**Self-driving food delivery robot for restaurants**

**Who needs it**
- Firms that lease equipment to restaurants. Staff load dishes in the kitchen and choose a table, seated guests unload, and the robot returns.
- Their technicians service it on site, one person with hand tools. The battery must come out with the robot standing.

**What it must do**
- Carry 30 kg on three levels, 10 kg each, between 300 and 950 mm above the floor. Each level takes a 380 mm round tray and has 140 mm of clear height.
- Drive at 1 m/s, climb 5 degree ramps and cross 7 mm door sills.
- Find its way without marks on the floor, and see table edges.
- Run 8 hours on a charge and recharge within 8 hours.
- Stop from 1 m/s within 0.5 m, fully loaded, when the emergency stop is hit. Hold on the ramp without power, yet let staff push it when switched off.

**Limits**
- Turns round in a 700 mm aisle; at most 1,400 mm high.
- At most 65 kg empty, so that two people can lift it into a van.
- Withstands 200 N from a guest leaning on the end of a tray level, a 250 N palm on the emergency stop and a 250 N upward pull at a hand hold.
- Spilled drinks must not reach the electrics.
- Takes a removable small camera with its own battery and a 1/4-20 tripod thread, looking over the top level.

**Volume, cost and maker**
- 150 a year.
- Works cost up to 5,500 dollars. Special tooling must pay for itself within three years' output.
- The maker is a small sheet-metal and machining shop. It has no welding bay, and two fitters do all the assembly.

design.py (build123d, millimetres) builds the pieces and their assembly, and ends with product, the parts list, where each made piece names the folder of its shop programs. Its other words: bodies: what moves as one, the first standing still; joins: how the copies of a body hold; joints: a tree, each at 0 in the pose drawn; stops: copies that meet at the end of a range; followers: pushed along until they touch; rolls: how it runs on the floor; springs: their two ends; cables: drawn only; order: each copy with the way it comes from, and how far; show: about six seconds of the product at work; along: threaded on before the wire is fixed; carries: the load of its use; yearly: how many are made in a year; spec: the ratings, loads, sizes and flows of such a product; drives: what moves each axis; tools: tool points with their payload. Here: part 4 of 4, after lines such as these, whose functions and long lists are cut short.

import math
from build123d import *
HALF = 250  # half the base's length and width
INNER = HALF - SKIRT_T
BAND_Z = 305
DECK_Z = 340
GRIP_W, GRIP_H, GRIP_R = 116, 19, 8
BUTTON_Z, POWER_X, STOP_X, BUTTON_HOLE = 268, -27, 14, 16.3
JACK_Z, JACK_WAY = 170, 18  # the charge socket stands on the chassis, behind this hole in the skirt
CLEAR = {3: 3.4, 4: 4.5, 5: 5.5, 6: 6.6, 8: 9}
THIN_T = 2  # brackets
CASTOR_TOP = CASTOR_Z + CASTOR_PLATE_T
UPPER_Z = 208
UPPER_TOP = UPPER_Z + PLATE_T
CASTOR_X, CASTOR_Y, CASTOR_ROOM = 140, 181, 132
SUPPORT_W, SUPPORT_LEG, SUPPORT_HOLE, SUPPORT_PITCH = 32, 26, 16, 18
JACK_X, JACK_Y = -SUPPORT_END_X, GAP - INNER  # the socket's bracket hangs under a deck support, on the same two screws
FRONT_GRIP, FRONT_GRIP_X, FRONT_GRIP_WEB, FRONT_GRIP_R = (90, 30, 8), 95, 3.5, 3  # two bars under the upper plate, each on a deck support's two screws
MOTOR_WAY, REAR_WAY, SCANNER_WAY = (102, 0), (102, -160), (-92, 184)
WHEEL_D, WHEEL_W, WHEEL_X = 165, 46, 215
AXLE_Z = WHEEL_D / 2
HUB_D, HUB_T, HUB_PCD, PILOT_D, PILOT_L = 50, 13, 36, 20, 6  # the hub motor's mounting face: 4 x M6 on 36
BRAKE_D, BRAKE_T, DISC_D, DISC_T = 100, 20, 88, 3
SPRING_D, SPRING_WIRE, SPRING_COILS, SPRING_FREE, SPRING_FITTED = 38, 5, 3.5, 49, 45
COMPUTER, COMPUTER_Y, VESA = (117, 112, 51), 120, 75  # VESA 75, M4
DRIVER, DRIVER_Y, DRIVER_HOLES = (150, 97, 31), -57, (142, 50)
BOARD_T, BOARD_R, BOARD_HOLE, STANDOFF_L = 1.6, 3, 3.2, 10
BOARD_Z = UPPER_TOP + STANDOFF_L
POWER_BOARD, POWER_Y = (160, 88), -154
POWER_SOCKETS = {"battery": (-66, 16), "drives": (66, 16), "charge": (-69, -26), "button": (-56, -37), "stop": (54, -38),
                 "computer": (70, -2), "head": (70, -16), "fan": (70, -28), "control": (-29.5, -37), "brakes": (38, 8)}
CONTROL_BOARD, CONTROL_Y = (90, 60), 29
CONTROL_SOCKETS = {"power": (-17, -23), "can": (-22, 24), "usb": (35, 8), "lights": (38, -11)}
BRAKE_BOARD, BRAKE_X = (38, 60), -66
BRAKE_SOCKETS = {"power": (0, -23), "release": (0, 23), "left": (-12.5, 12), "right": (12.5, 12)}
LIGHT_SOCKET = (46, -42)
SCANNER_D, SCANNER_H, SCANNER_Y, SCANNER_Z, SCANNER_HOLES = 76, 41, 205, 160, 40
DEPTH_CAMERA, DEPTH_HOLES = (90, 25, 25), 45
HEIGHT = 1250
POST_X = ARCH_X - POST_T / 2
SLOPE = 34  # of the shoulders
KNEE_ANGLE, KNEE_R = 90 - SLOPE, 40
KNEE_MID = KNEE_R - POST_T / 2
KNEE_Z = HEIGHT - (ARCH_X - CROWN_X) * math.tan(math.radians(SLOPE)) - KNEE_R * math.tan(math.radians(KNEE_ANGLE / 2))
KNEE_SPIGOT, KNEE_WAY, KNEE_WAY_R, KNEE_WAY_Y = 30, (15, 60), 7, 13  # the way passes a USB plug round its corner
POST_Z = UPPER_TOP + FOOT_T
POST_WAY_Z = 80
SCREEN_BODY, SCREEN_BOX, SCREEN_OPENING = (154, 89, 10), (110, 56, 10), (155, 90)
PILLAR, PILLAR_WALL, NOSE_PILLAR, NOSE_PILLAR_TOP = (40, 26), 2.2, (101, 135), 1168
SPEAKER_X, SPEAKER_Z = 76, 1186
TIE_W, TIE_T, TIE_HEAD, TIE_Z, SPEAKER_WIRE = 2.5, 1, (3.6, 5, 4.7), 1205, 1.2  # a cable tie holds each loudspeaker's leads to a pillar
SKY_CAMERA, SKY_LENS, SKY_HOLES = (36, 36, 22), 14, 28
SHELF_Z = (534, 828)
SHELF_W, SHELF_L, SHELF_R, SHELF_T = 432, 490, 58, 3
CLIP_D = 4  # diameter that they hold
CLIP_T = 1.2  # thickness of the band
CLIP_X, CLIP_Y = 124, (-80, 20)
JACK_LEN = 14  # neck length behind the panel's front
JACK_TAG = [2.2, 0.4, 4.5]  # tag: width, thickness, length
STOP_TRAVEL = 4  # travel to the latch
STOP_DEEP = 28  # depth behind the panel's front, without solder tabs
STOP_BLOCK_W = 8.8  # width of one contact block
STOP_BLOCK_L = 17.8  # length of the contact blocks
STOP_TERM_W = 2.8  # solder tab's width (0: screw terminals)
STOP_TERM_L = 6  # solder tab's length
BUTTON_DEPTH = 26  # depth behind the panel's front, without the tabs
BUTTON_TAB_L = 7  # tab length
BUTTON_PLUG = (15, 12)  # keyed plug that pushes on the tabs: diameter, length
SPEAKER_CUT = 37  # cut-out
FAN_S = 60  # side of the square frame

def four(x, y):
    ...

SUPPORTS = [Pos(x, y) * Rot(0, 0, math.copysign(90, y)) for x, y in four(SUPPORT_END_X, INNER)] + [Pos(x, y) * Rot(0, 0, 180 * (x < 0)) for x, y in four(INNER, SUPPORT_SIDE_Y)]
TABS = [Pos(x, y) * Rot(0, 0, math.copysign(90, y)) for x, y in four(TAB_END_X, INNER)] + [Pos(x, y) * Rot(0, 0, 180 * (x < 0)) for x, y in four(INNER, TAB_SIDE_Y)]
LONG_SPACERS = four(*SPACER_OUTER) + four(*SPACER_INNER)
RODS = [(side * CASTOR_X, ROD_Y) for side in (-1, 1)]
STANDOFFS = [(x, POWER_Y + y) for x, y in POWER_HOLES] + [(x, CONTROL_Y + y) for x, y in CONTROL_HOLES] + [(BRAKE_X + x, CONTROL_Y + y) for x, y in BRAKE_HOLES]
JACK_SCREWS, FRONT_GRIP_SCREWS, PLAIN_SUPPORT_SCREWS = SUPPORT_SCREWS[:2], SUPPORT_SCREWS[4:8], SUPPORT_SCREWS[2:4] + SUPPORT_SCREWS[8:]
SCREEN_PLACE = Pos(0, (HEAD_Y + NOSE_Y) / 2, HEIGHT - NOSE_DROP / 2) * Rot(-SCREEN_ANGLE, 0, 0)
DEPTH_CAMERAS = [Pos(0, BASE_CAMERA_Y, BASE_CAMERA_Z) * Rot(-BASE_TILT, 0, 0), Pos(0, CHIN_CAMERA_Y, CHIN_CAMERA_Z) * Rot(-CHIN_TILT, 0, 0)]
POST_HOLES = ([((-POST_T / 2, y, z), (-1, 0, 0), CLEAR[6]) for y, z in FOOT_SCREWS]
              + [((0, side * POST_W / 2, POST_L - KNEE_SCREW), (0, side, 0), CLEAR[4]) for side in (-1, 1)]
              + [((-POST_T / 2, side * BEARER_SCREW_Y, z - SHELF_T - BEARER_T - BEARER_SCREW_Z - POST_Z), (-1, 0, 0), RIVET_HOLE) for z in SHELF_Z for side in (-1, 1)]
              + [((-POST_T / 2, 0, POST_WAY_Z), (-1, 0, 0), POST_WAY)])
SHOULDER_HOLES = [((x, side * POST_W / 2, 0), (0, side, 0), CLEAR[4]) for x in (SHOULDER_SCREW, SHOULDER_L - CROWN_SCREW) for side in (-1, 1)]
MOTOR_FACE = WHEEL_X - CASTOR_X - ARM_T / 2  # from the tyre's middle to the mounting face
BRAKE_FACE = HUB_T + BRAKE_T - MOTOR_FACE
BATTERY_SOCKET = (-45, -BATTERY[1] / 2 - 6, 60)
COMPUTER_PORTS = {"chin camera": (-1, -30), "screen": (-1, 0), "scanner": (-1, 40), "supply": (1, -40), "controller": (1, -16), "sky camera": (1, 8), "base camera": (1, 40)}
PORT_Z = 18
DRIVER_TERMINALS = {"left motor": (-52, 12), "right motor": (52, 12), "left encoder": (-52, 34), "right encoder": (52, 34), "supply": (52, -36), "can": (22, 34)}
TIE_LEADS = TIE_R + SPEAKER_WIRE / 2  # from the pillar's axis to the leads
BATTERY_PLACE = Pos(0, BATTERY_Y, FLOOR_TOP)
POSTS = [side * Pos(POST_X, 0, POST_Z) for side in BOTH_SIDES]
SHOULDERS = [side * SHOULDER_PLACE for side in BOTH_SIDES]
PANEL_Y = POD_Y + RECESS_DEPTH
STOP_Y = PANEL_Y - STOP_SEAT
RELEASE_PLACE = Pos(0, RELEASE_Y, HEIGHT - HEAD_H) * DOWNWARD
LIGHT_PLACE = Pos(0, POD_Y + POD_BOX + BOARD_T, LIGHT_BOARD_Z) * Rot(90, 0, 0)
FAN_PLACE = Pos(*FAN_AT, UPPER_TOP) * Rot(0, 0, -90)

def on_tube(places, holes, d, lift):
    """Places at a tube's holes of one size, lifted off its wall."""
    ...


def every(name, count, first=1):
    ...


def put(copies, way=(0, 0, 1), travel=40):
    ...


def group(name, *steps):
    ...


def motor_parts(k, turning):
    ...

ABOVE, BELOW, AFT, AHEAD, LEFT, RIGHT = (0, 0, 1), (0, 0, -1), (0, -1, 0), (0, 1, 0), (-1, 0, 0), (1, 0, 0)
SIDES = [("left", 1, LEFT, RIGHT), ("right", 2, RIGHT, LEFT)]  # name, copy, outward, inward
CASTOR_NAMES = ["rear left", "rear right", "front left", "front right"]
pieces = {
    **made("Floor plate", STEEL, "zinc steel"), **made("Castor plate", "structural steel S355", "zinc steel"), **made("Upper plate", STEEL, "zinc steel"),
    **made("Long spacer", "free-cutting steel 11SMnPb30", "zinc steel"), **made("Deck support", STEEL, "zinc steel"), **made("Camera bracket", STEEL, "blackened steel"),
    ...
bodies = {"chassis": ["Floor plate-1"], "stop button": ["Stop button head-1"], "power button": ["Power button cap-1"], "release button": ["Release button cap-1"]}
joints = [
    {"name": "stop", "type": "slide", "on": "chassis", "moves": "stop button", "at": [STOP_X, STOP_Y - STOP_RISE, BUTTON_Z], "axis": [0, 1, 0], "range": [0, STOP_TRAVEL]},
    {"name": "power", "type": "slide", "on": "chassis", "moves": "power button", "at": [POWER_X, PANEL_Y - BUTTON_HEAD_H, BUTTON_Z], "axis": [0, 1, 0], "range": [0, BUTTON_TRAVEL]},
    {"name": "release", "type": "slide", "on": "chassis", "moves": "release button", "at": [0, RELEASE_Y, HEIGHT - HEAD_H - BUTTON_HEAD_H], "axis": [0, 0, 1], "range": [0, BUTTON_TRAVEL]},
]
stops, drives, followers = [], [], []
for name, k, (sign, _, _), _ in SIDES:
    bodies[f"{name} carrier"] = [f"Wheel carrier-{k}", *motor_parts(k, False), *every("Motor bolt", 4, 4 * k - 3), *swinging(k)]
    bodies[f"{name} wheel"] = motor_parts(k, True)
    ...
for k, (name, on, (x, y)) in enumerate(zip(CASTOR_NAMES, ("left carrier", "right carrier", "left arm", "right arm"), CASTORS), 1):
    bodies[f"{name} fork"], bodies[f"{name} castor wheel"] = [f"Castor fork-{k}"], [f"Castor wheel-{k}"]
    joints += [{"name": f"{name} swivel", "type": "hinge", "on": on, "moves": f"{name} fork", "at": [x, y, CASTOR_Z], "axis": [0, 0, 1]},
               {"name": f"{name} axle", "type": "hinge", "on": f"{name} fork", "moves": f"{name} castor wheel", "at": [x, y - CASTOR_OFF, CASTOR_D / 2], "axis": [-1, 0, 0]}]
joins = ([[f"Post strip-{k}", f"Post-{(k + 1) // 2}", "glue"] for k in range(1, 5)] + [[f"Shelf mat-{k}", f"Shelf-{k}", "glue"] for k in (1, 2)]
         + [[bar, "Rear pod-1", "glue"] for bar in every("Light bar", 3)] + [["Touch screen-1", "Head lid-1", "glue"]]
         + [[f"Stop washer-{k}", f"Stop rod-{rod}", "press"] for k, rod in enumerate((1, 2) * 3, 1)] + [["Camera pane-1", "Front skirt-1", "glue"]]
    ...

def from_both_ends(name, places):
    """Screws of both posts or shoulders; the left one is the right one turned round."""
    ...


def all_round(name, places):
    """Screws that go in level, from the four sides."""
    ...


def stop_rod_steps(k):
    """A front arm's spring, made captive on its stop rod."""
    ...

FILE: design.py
def running_gear(k, arm, *more):
    """A rocker or an arm, built on the bench with its castor and its pivot block, and screwed to the floor plate."""
    front, tags = k > 2, ("top", "fork", "wheel")
    return [group(f"{CASTOR_NAMES[k - 1]} gear", [arm], put(f"Pivot bush-{2 * k - 1}", LEFT), put(f"Pivot bush-{2 * k}", RIGHT),
                  put(f"Pivot block-{k}", BELOW), put(f"Pivot pin-{k}", LEFT, 70), put(every("Pin clip", 2, 2 * k - 1), ABOVE, 20),
                  put(f"Castor plate-{k}"), put(every("Castor plate screw", 4, 4 * k - 3)), *(stop_rod_steps(k - 2) if front else []),
                  put([f"Castor {part}-{k}" for part in tags], BELOW), {"put": every("Castor bolt", 4, 4 * k - 3), "path": [[0, 0, -26], [0, 130 if front else -130, 0]]},
                  put(every("Castor nut", 4, 4 * k - 3)), *more),
            put(f"@{CASTOR_NAMES[k - 1]} gear", ABOVE, 210), put(every("Block screw", 4, 4 * k - 3), ABOVE, 180)]


# Service, with the robot standing: take off the rear skirt, pull the battery's plug just inside, undo two thumb screws, and slide the tray out aft.
# No lead goes to either skirt, so each comes off alone, for castors, dampers, scanner, fuses and plugs; the deck lifts 140 along the posts and their strips, for the boards.
# A hub motor slides off its pilot, and its leads pass the bushing and the carrier's slot with their plugs on. Six screws from below free the head's lid and tub,
# which part by 200 on their leads' slack; there all leads unplug, and the yoke then comes off with four knee screws.
# The five leads from the base are drawn through the open posts and the knees, small plug first, before the yoke goes on; the release button's has its contacts put in their plug afterwards.
order = [
    {"put": ["Floor plate-1"]}, put(every("Block dowel", 8)), put(every("Tray catch", 2)), put(every("Catch screw", 2)), put(every("Long spacer", 8)), put(every("Floor screw", 8), BELOW, 20),
    *[step for name, k, outward, inward in SIDES for step in (
        group(f"stop rod {k}", [f"Stop rod-{k}"], put(f"Stop washer-{k}", BELOW)), *running_gear(k + 2, f"Castor arm-{k}"),
        *running_gear(k, f"Wheel carrier-{k}", put(motor_parts(k, False) + motor_parts(k, True), outward), put(every("Motor bolt", 4, 4 * k - 3), inward, 50)))],
    group("scanner", ["Scanner tray-1"], put("Laser scanner-1"), put(every("Scanner screw", 4), BELOW)),
    group("base camera", ["Camera bracket-1"], put("Depth camera-1", tuple(DEPTH_CAMERAS[0].z_axis.direction)), put(every("Base camera screw", 2), tuple(-DEPTH_CAMERAS[0].z_axis.direction), 15)),
    group("rear pod", ["Rear pod-1"], put(every("Light bar", 3), AFT), put("Light board-1", AHEAD, 50), put(every("Light board screw", 4), AHEAD),
          put(["Stop button body-1", "Stop button head-1"], AFT, 50), put("Stop button nut-1", AHEAD), put("Stop button contacts-1", AHEAD),
          put(["Power button body-1", "Power button cap-1"], AFT, 60), put("Power button nut-1", AHEAD)),
    *[group(f"{name} post", [f"Post foot-{k}"], put(f"Post-{k}", ABOVE, 60), put(every("Post screw", 4, 4 * k - 3), inward),
            put(every("Rivet nut", 4, 4 * k - 3), inward), put(f"Post grommet-{k}", inward), {"put": [f"Post seal-{k}"], "in_place": "wound"}) for name, k, outward, inward in SIDES],
    *[group(f"damper {n}", [f"Damper body-{n}", f"Damper plunger-{n}"], put(f"Damper nut-{n}", ABOVE, 70)) for n in range(1, 5)],
    group("upper deck", ["Upper plate-1"], put(every("Foot dowel", 4)), put(every("Plate grommet", 5)), put(every("Deck support", 8)), put(every("Support screw", len(PLAIN_SUPPORT_SCREWS)), BELOW),
          put("Socket bracket-1", BELOW), put(every("Socket bracket screw", 2), BELOW, 60), put(every("Front grip", 2), BELOW), put(every("Front grip screw", 4), BELOW), put(["Charge socket body-1", "Charge socket contacts-1"], AFT), put("Charge socket nut-1", AHEAD),
          *[put(f"@damper {n}", BELOW, 70) for n in range(1, 5)], put(every("Damper nut", 4, 5), ABOVE, 70), put("Computer-1"), put(every("Computer screw", 4), BELOW),
          put("Motor driver-1"), put(every("Driver screw", 4)), put(every("Standoff", len(STANDOFFS))), put(["Power board-1", "Controller board-1", "Brake board-1"]), put(every("Board screw", len(STANDOFFS))),
          put(["Fan frame-1", "Fan rotor-1", "Fan leads-1"]), put(every("Fan screw", 4)), put(every("Cable clip", 2)), put(every("Clip screw", 2)),
          put("@base camera"), put(every("Bracket screw", 2), ABOVE, 120), put("@scanner", BELOW), put(every("Scanner tray screw", 4), BELOW, 60),
          put("@left post"), put("@right post"), put(every("Foot bolt", 8), BELOW)),
    put("@upper deck", ABOVE, 70), put(every("Upper plate screw", len(LONG_SPACERS + RODS)), ABOVE, 130), put("@rear pod", ABOVE, 100), put(every("Pod screw", 4), ABOVE, 130),
    put("Deck-1", ABOVE, 820), put(every("Deck screw", 8)), put(["Post strip-2", "Post strip-3"], AFT), put(["Post strip-1", "Post strip-4"], AHEAD),
    *[step for name, k, outward, inward in SIDES for step in (put(every("Shelf bracket", 2, 2 * k - 1), inward), put(every("Bearer screw", 4, 4 * k - 3), inward))],
    *[step for k in (1, 2) for step in (
        group(f"shelf {k}", [f"Shelf-{k}"], put(every("Shelf stud", 4, 4 * k - 3)), put(f"Shelf mat-{k}"), put(f"Shelf bearer-{k}", BELOW)),
        {"put": [f"@shelf {k}"], "path": [[0, 0, 30], [0, -320, 0]]}, put(every("Shelf nut", 4, 4 * k - 3), BELOW))],
    group("yoke", ["Shoulder-1"], put(every("Crown bridge", 2), tuple(SHOULDERS[0].x_axis.direction), 70), put("Shoulder-2", tuple(-SHOULDERS[1].x_axis.direction), 70),
          *[put(f"Knee-{k}", tuple(-place.x_axis.direction), 70) for k, place in enumerate(SHOULDERS, 1)],
          put(["Shoulder strip-1", "Shoulder strip-4"], AFT), put(["Shoulder strip-2", "Shoulder strip-3"], AHEAD),
          *from_both_ends("Shoulder screw", on_tube(SHOULDERS, SHOULDER_HOLES, CLEAR[4], 0)), put("Ceiling camera-1", BELOW), put(every("Ceiling camera screw", 2))),
    put("@yoke", ABOVE, 70), *from_both_ends("Knee screw", on_tube(POSTS, POST_HOLES, CLEAR[4], 0)),
    group("tub", ["Head tub-1"], put("Depth camera-2", ABOVE, 100), put(every("Chin camera screw", 2), tuple(-DEPTH_CAMERAS[1].z_axis.direction)),
          *[put([f"Speaker {part}-{k}" for part in ("frame", "magnet", "cone", "terminals")], ABOVE, 70) for k in (1, 2)], put(every("Speaker screw", 8), ABOVE, 70),
          {"put": every("Cable tie", 2), "in_place": "tied"}, put(["Release button body-1", "Release button cap-1"], BELOW), put("Release button nut-1", ABOVE, 70), put("Release button plug-1")),
    group("lid", ["Head lid-1"], put(every("Lid insert", 6), BELOW), put("Touch screen-1", tuple(SCREEN_PLACE.z_axis.direction))),
    put("@tub", BELOW, 100), put("@lid", ABOVE, 100), put(every("Lid screw", 6), BELOW, 90),
    group("battery", ["Battery tray-1"], put("Battery-1"), {"put": every("Battery strap", 2), "in_place": "threaded"}), put("@battery", AFT, 410),
    {"put": every("Tray screw", 2), "path": [[0, 0, 12], [0, -60, 0]]},
    put("Rear skirt-1", AFT, 280), group("front skirt", ["Front skirt-1"], put("Camera pane-1", AFT)), put("@front skirt", AHEAD, 280), *all_round("Skirt screw", TABS + SUPPORTS),
    *[step for k, way in ((1, AFT), (2, AHEAD)) for step in (group(f"band {k}", [f"Band-{k}"], {"put": [f"Band seal-{k}"], "in_place": "wound"}), put(f"@band {k}", way, 280))],
    *all_round("Band screw", SUPPORTS),
    group("clamp", ["Camera clamp-1"], {"put": ["Clamp insert-1"], "path": [[10, 0, 0], [0, 30, 0]]}, put("Thumb screw-1", LEFT), put("Action camera-1"), put("Action camera screw-1", BELOW, 50)),
    put("@clamp", AFT, 50),
]

# ---- Cables

def cable(d, *corners, finish="black rubber", start=None):
    """Straight runs with a round bend at each corner. start: the body that carries the first run and bend, if not the chassis."""
    points = [Vector(corner) for corner in corners]
    ways = [(b - a).normalized() for a, b in zip(points, points[1:])]
    through = [(points[0], ways[0])]
    for corner, inward, onward in zip(points[1:], ways, ways[1:]):
        lead = BEND * d * math.tan(math.radians(inward.get_angle(onward)) / 2)
        through += [(corner - inward * lead, inward), (corner + onward * lead, onward)]
    through.append((points[-1], ways[-1]))
    return {"d": d, "finish": finish, "through": [[start if start and k < 3 else "chassis", [round(v, 1) for v in point], [round(v, 3) for v in way]] for k, (point, way) in enumerate(through)]}


def rise(socket, z):
    """Out of an upright socket, up to a height; [::-1] leads down into it."""
    return [socket, (socket[0], socket[1], z)]


def power(name, dy=0):
    return POWER_SOCKETS[name][0], POWER_Y + POWER_SOCKETS[name][1] + dy, BOARD_Z + BOARD_T + SOCKET_H.get(name, 7)


def control(name):
    return CONTROL_SOCKETS[name][0], CONTROL_Y + CONTROL_SOCKETS[name][1], BOARD_Z + BOARD_T + SOCKET_H.get(name, 7)


def brake(name):
    return BRAKE_X + BRAKE_SOCKETS[name][0], CONTROL_Y + BRAKE_SOCKETS[name][1], BOARD_Z + BOARD_T + SOCKET_H.get(name, 7)


def driver(name, dx=0):
    return DRIVER_TERMINALS[name][0] + dx, DRIVER_Y + DRIVER_TERMINALS[name][1], UPPER_TOP + DRIVER[2]


def port(name, out):
    """A computer's socket, and the corner in front of it."""
    side, y = COMPUTER_PORTS[name]
    return [(side * x, COMPUTER_Y + y, UPPER_TOP + PORT_Z) for x in (COMPUTER[0] / 2 - 2, out)]


def up_the_arch(side, end, turn_x):
    """Through a post's bushing, up the post and its knee's way, and along the shoulder into the head."""
    z, y = POST_CABLE_Z, end * KNEE_WAY_Y
    corner = KNEE_Z + KNEE_MID * math.tan(math.radians(KNEE_ANGLE / 2))
    crown = POST_X - (HEAD_CABLE_Z - corner) / math.tan(math.radians(SLOPE))
    return [(side * turn_x, end * 4, z), (side * (POST_X + 4), end * 4, z), (side * (POST_X + 4), end * 4, z + 50), (side * POST_X, y, z + 130), (side * POST_X, y, corner), (side * crown, y, HEAD_CABLE_Z)]


def bight(x, y, back_x):
    """Slack under the deck, which is drawn up to open the head."""
    return [(x, y, POST_CABLE_Z), (back_x, y, POST_CABLE_Z)]


def screen_side(side, y, out=0):
    return tuple((SCREEN_PLACE * Pos(side * (SCREEN_BOX[0] / 2 + out), y, -SCREEN_BODY[2] - SCREEN_BOX[2] / 2)).position)


def wheel_lead(name, side, end, socket, z):
    """Out of the hollow axle, round a loop that takes up the rocker's swing, and up through the plate."""
    x, y, far, back = side * MOTOR_WAY[0], end * 3.2, end * 60, UPPER_Z - 35
    return cable(6, (side * (WHEEL_X - MOTOR_FACE - PILOT_L + 4), y, AXLE_Z), (x, y, AXLE_Z), (x, far, AXLE_Z), (x, far, back), (x, y, back), (x, y, z),
                 *rise(socket, z)[::-1], start=f"{name} carrier")


def brake_lead(name, side, z):
    """Out of the brake's case, in a bow over the carrier and round its damper, and up through the plate."""
    x, top, way = side * (WHEEL_X + BRAKE_FACE - BRAKE_T / 2), AXLE_Z + BRAKE_D / 2, side * (MOTOR_WAY[0] + 9)
    return cable(3.5, (x, 0, top), (x, 0, top + 30), (side * CASTOR_X, 14, top + 30), (way, 0, top + 30), (way, 0, z), (brake(name)[0], 0, z), *rise(brake(name), z)[::-1], finish="yellow rubber", start=f"{name} carrier")


def release_lead():
    """From the brake board round a bight, up the right post beside the other two leads, and behind the tub's pillar to the button's plug."""
    z, lane, behind = POST_CABLE_Z + 7, -KNEE_WAY_Y - 7, -PILLAR[1] - 10
    knee, crown = [(x, lane, high) for x, _, high in up_the_arch(1, -1, 0)[-2:]]
    plug = tuple((RELEASE_PLACE * Pos(0, 0, -BUTTON_DEPTH - BUTTON_PLUG[1])).position)
    return cable(3, *rise(brake("release"), z), (125, brake("release")[1], z), (125, -95, z), (178, -95, z), (178, 0, z), (POST_X - 3, 0, z), (POST_X - 3, 0, z + 40), (POST_X - 5, lane, z + 125),
                 knee, crown, (70, behind, HEAD_CABLE_Z), (25, behind, HEAD_CABLE_Z), *rise(plug, HEAD_CABLE_Z)[::-1], finish="yellow rubber")


def speaker_lead(side, pole, finish):
    """From a tag up through the tie on a pillar, and round a loop across the head to the screen's socket: 300 long, so that lid and tub part by 200."""
    apart = pole * (SPEAKER_WIRE + 0.1) / 2
    tag, pillar, far = (side * x for x in (SPEAKER_X + 3 * pole, PILLAR[0] + TIE_LEADS, -35 - apart))
    y, lane, low, high, back = PILLAR[1] + apart, 53 - 3 * side, SPEAKER_Z + 10, TIE_Z + 9 + apart, TIE_Z - 1 - apart
    corner = screen_side(side, 3 * pole - 18, 14 + 3 * pole)
    return cable(SPEAKER_WIRE, (tag, SPEAKER_CUT / 2 - 0.8, low), (tag, y, low), (pillar, y, low), (pillar, y, high), (pillar, lane, high), (far, lane, high), (far, lane, back),
                 (corner[0], lane, back), corner, screen_side(side, 3 * pole - 18), finish=finish)


def stop_lead(pin, block, pole):
    """From a tab of one of the two contact blocks to its pin of the plug."""
    x, z, turn = STOP_X + block * STOP_BLOCK_W / 2, BUTTON_Z + pole * (STOP_BLOCK_L / 2 - 0.8 * STOP_TERM_W), -172 - 4 * block
    socket = Vector(power("stop")) + ((2.5 - pin) * 2.5, 0, 0)
    return cable(1.6, (x, STOP_Y + STOP_DEEP + STOP_TERM_L, z), (x, turn, z), (socket.X, turn, z), *rise(tuple(socket), z)[::-1], finish="yellow rubber")


BEND, HEAD_CABLE_Z, POLE = 3.6, 1227, 3.6  # bend radius in diameters; half the pitch of an XT60's poles
SOCKET_H = {"battery": 15.6, "drives": 15.6, "usb": 16.1, "charge": 11, "computer": 11, "head": 9.9, "release": 11.7, "button": 6, "left": 6, "right": 6, "can": 6, "lights": 6}
POST_CABLE_Z, CLIP_Z = POST_Z + POST_WAY_Z - 3, UPPER_TOP + CLIP_T + CLIP_D / 2
PACK = (BATTERY_PLACE * Pos(0, 0, THIN_T) * Pos(BATTERY_SOCKET)).position
LIGHTS = (LIGHT_PLACE * Pos(LIGHT_SOCKET[0] + 6.3, LIGHT_SOCKET[1], BOARD_T + 2.5)).position
FAN_LEAD = (FAN_PLACE * Pos(0, -FAN_S / 2 - 12, 1.3)).position
BASE_EYE, CHIN_EYE = ((place * Pos(side * DEPTH_CAMERA[0] / 2, 0, DEPTH_CAMERA[2] / 2)).position for place, side in zip(DEPTH_CAMERAS, (1, -1)))

# Rails
#   Battery 25.2 V, 30 A fuse: from the pack by XT60 and 4 mm2 leads; the 29.4 V 6 A charger feeds in through an 8 A fuse and a diode, in 7 hours.
#   Drives 25.2 V, 20 A peak: through the 35 A contactor, XT60 and 4 mm2 leads to the motor driver (2 x 15 A). The watchdog switches on its precharge (47 ohm and a polyfuse);
#     the controller closes the contactor once the driver's voltage has risen, gives up after a second if it hasn't, and finds a welded contactor by the same reading.
#   Logic 25.2 V, 10 A fuse: through the relay that the power button pulls in and the controller then holds; computer 1 A, both converters.
#   Auxiliary 25.2 V, 2 A fuse: all thin leads, that is the three buttons, the relays' coils (0.1 A) and both brakes (0.25 A each).
#   12 V, 3 A: converter on the power board; screen and amplifier 1.2 A, fan 0.12 A, light bars 0.11 A.
#   5 V, 3 A: converter on the power board; controller 0.15 A, which makes its own 3.3 V. USB 5 V from the computer: scanner and three cameras, 1.5 A.
# Drivers and inputs (on each board, only plugs that may be swapped are alike)
#   Each hub motor: straight from one channel of the motor driver, 3 x 1 mm2, 5 A rated and 10 A peak. Its Hall sensors and encoder: that channel's input, 8 cores.
#     In service the driver brakes and holds them, and takes its orders from the controller by CAN; it gains 0.5 m/s a second at most, backs at 0.2 m/s, goes down ramps at 0.5 m/s,
#     and takes the sills on its map rolling, at 0.25 m/s; if one stops it, it backs off and comes again no faster, but at a slant.
#   Each brake: 2 cores from the brake board, whose relay lies parallel to the contactor's coil (5 cores). Without current the springs brake with 5 N m a wheel:
#     the laden robot stops from 1 m/s in 0.4 m with all six wheels down, and stays put on 5 degrees, which ask 3 N m.
#   Release button, 2 cores to the brake board: it is fed from behind both stop contacts, and opens the brakes only while it is held in and the brake relay has dropped,
#     so the robot can be pushed, also when switched off. Letting go, or the stop button, sets the brakes. Under way it takes nothing from the drives: the controller reads it,
#     brakes to a halt, and then drops the coils. The controller won't drive while it reads closed.
#   Stop button: both closed contacts lie in the feed of the precharge, the contactor, the brake relay and the release button, four leads; the controller reads the chain, and its watchdog switches their return.
#     After a stop the controller keeps the coils off until it is told on the screen to go on.
#   Charge socket, 3 cores, sleeved on its tags: that return runs through its break contact, so a plug in it locks the drives and sets the brakes; the controller reads this too.
#   Power button, 4 cores with its ring lamp: a press pulls in the logic relay, and the controller's hold line keeps it in. At a second press, or at 10% of charge, the controller
#     stops the robot, has the computer halt (by USB, 30 s at most) and drops that line. Under 1 mA then flows, so the last 106 Wh keep for months, and open the brakes for 7 hours.
#   Fan: 12 V outlet, 2 cores. Light bars: three transistors on the controller, 4 cores.
#   Battery current, both ways, and voltage: shunt, amplifier and divider on the power board, to the controller by the 13-core cable. Inertial sensor: on the controller.
#   Controller, scanner, depth cameras, ceiling camera and screen: the computer's USB sockets. Loudspeakers: the screen's amplifier, two leads each, on a keyed plug.
cables = [
    *[cable(4.4, (PACK.X - pole * POLE, PACK.Y, PACK.Z), (PACK.X - pole * POLE, -208, PACK.Z), (PACK.X - pole * POLE, -208, z), (x, y, z), (x, y, top), *rise(power("battery", pole * POLE), top)[::-1], finish=finish)
      for pole, x, y, z, top, finish in ((1, -100, -153, 150, 266, "red rubber"), (-1, -107, -158, 140, 274, "black rubber"))],
    *[cable(4.4, *rise(power("drives", pole * POLE), z), *rise(driver("supply", pole * 4), z)[::-1], finish=finish) for pole, z, finish in ((1, 262, "red rubber"), (-1, 272, "black rubber"))],
    cable(5, (JACK_X, JACK_Y + JACK_LEN + JACK_TAG[2], JACK_Z), (JACK_X, -205, JACK_Z), (-106, -167, JACK_Z), (-106, -167, 254), *rise(power("charge"), 254)[::-1]),
    *[lead for name, k, (side, _, _), inward in SIDES for lead in (
        wheel_lead(name, side, 1, driver(f"{name} encoder"), 270), wheel_lead(name, side, -1, driver(f"{name} motor"), 280), brake_lead(name, side, 290))],
    cable(4.5, *rise(power("brakes"), 259), (-20, -40, 259), (-20, brake("power")[1], 259), *rise(brake("power"), 259)[::-1], finish="grey rubber"),
    release_lead(),
    *[stop_lead(pin, block, pole) for pin, (block, pole) in zip((2, 4, 1, 3), four(1, 1))],
    cable(4, (POWER_X, PANEL_Y + BUTTON_DEPTH + BUTTON_TAB_L, BUTTON_Z), (POWER_X, -156, BUTTON_Z), (-60, -156, BUTTON_Z), *rise(power("button"), BUTTON_Z)[::-1]),
    cable(5.5, *rise(power("control"), 252), *rise(control("power"), 252)[::-1], finish="grey rubber"),
    cable(4, *rise(control("can"), 260), *rise(driver("can"), 260)[::-1], finish="grey rubber"),
    cable(4, LIGHTS, (98, LIGHTS.Y, LIGHTS.Z), (98, REAR_WAY[1], LIGHTS.Z), (98, REAR_WAY[1], 302), *rise(control("lights"), 302)[::-1], finish="grey rubber"),
    cable(4, *rise(power("computer"), 256), (CLIP_X, -140, 256), (CLIP_X, -105, CLIP_Z), (CLIP_X, 40, CLIP_Z), *port("supply", CLIP_X)[::-1]),
    cable(2.4, *rise(power("fan"), 244), (122, -200, 244), (122, -200, FAN_LEAD.Z), (122, FAN_LEAD.Y, FAN_LEAD.Z), FAN_LEAD, finish="red rubber"),
    cable(4, *rise(control("usb"), 274), (92, port("controller", 92)[1][1], 274), *port("controller", 92)[::-1]),
    cable(4, (-SCANNER_D / 2, SCANNER_Y, SCANNER_Z + 8), (-60, SCANNER_Y, SCANNER_Z + 8), (*SCANNER_WAY, SCANNER_Z + 8), (*SCANNER_WAY, UPPER_TOP + PORT_Z), *port("scanner", 76)[::-1]),
    cable(4.5, BASE_EYE, (95, BASE_EYE.Y, BASE_EYE.Z), (95, port("base camera", 95)[1][1], 290), *port("base camera", 95)[::-1]),
    cable(4, *rise(power("head"), 256), (165, power("head")[1], 256), (165, 60, 256), *bight(165, 125, 200), *up_the_arch(1, 1, 200), (98, KNEE_WAY_Y, HEAD_CABLE_Z), screen_side(1, 0, 35), screen_side(1, 0)),
    cable(4, *port("sky camera", 140), (140, 85, POST_CABLE_Z), *bight(140, -115, 190), *up_the_arch(1, -1, 190), (SKY_CAMERA[0] / 2, -KNEE_WAY_Y, HEAD_CABLE_Z)),
    cable(5, *port("screen", 138), (-138, 80, POST_CABLE_Z), *bight(-138, -115, -182), *up_the_arch(-1, 1, 182), (-98, KNEE_WAY_Y, HEAD_CABLE_Z), screen_side(-1, 0, 35), screen_side(-1, 0)),
    cable(4.5, *port("chin camera", 128), (-128, 50, POST_CABLE_Z), *bight(-128, -130, -192), *up_the_arch(-1, -1, 192), (-70, -KNEE_WAY_Y, HEAD_CABLE_Z), (-52, 60, 1196), (-78, CHIN_EYE.Y, CHIN_EYE.Z), CHIN_EYE),
    *[speaker_lead(side, pole, finish) for side in (-1, 1) for pole, finish in ((1, "red rubber"), (-1, "black rubber"))],
]

product = {
    "name": "Restaurant serving robot",
    "yearly": 150,
    "pieces": pieces,
    "bodies": bodies,
    "joins": joins,
    "joints": joints,
    "stops": stops,
    "followers": followers,
    "drives": drives,
    "springs": [{"copy": f"Suspension spring-{k}", "from": [f"{name} arm", [x, y, CASTOR_TOP]], "to": ["chassis", [x, y, CASTOR_TOP + SPRING_FITTED]]}
                for (name, k, _, _), (x, y) in zip(SIDES, RODS)],
    "rolls": {"along": [0, 1, 0], "wheels": [[f"{name} drive", f"Hub motor tyre-{k}"] for name, k, _, _ in SIDES] + [[f"{name} axle", f"Castor wheel-{k}"] for k, name in enumerate(CASTOR_NAMES, 1)]},
    "tools": [{"on": f"Shelf-{k}", "at": [0, 0, z], "payload_kg": 10} for k, z in enumerate(SHELF_Z, 1)] + [{"on": "Deck-1", "at": [0, 0, DECK_Z], "payload_kg": 10}],
    "carries": [{"on": [copy], "newtons": 100} for copy in ("Shelf mat-1", "Shelf mat-2", "Deck-1")],
    "cables": cables,
    "order": order,
    "show": [
        {"move": {"power": 2}, "seconds": 0.3}, {"light": True, "seconds": 0.2}, {"move": {"power": 0}, "seconds": 0.2},
        {"move": {"roll": 500}, "seconds": 1.4},
        {"move": {"roll": 580, "left bump": 3, "right bump": 3}, "seconds": 0.4},
        {"move": {"roll": 660, "left bump": 0, "right bump": 0}, "seconds": 0.4},
        {"move": {"roll": 1000}, "seconds": 1.2},
        {"move": {f"{name} swivel": 180 for name in CASTOR_NAMES}, "seconds": 0.8},
        {"move": {"roll": 850}, "seconds": 0.8},
        {"move": {"release": 2}, "seconds": 0.2}, {"move": {"release": 0}, "seconds": 0.2}, {"move": {"stop": STOP_TRAVEL}, "seconds": 0.3},
    ],
    "spec": {"size": [2 * HALF, 2 * HALF, HEIGHT], "grams": 59000, "volts": 25.2, "watts": 88, "run_hours": 8,
             "loads": [{"on": "Shelf-2", "newtons": 200, "way": [0, 0, -1], "at": [0, 10 - SHELF_L / 2, SHELF_Z[1]]},  # a guest leans on a shelf's end
                       {"on": "Stop button body-1", "newtons": 250, "way": [0, 1, 0], "at": [STOP_X, STOP_Y, BUTTON_Z]},
                       {"on": "Band-1", "newtons": 250, "way": [0, 0, 1], "at": [0, -HALF, BAND_Z + GRIP_H]},
                       {"on": "Front grip-2", "newtons": 250, "way": [0, 0, 1], "at": [FRONT_GRIP_X, INNER - SUPPORT_HOLE, UPPER_Z - FRONT_GRIP[2]]}]},
}
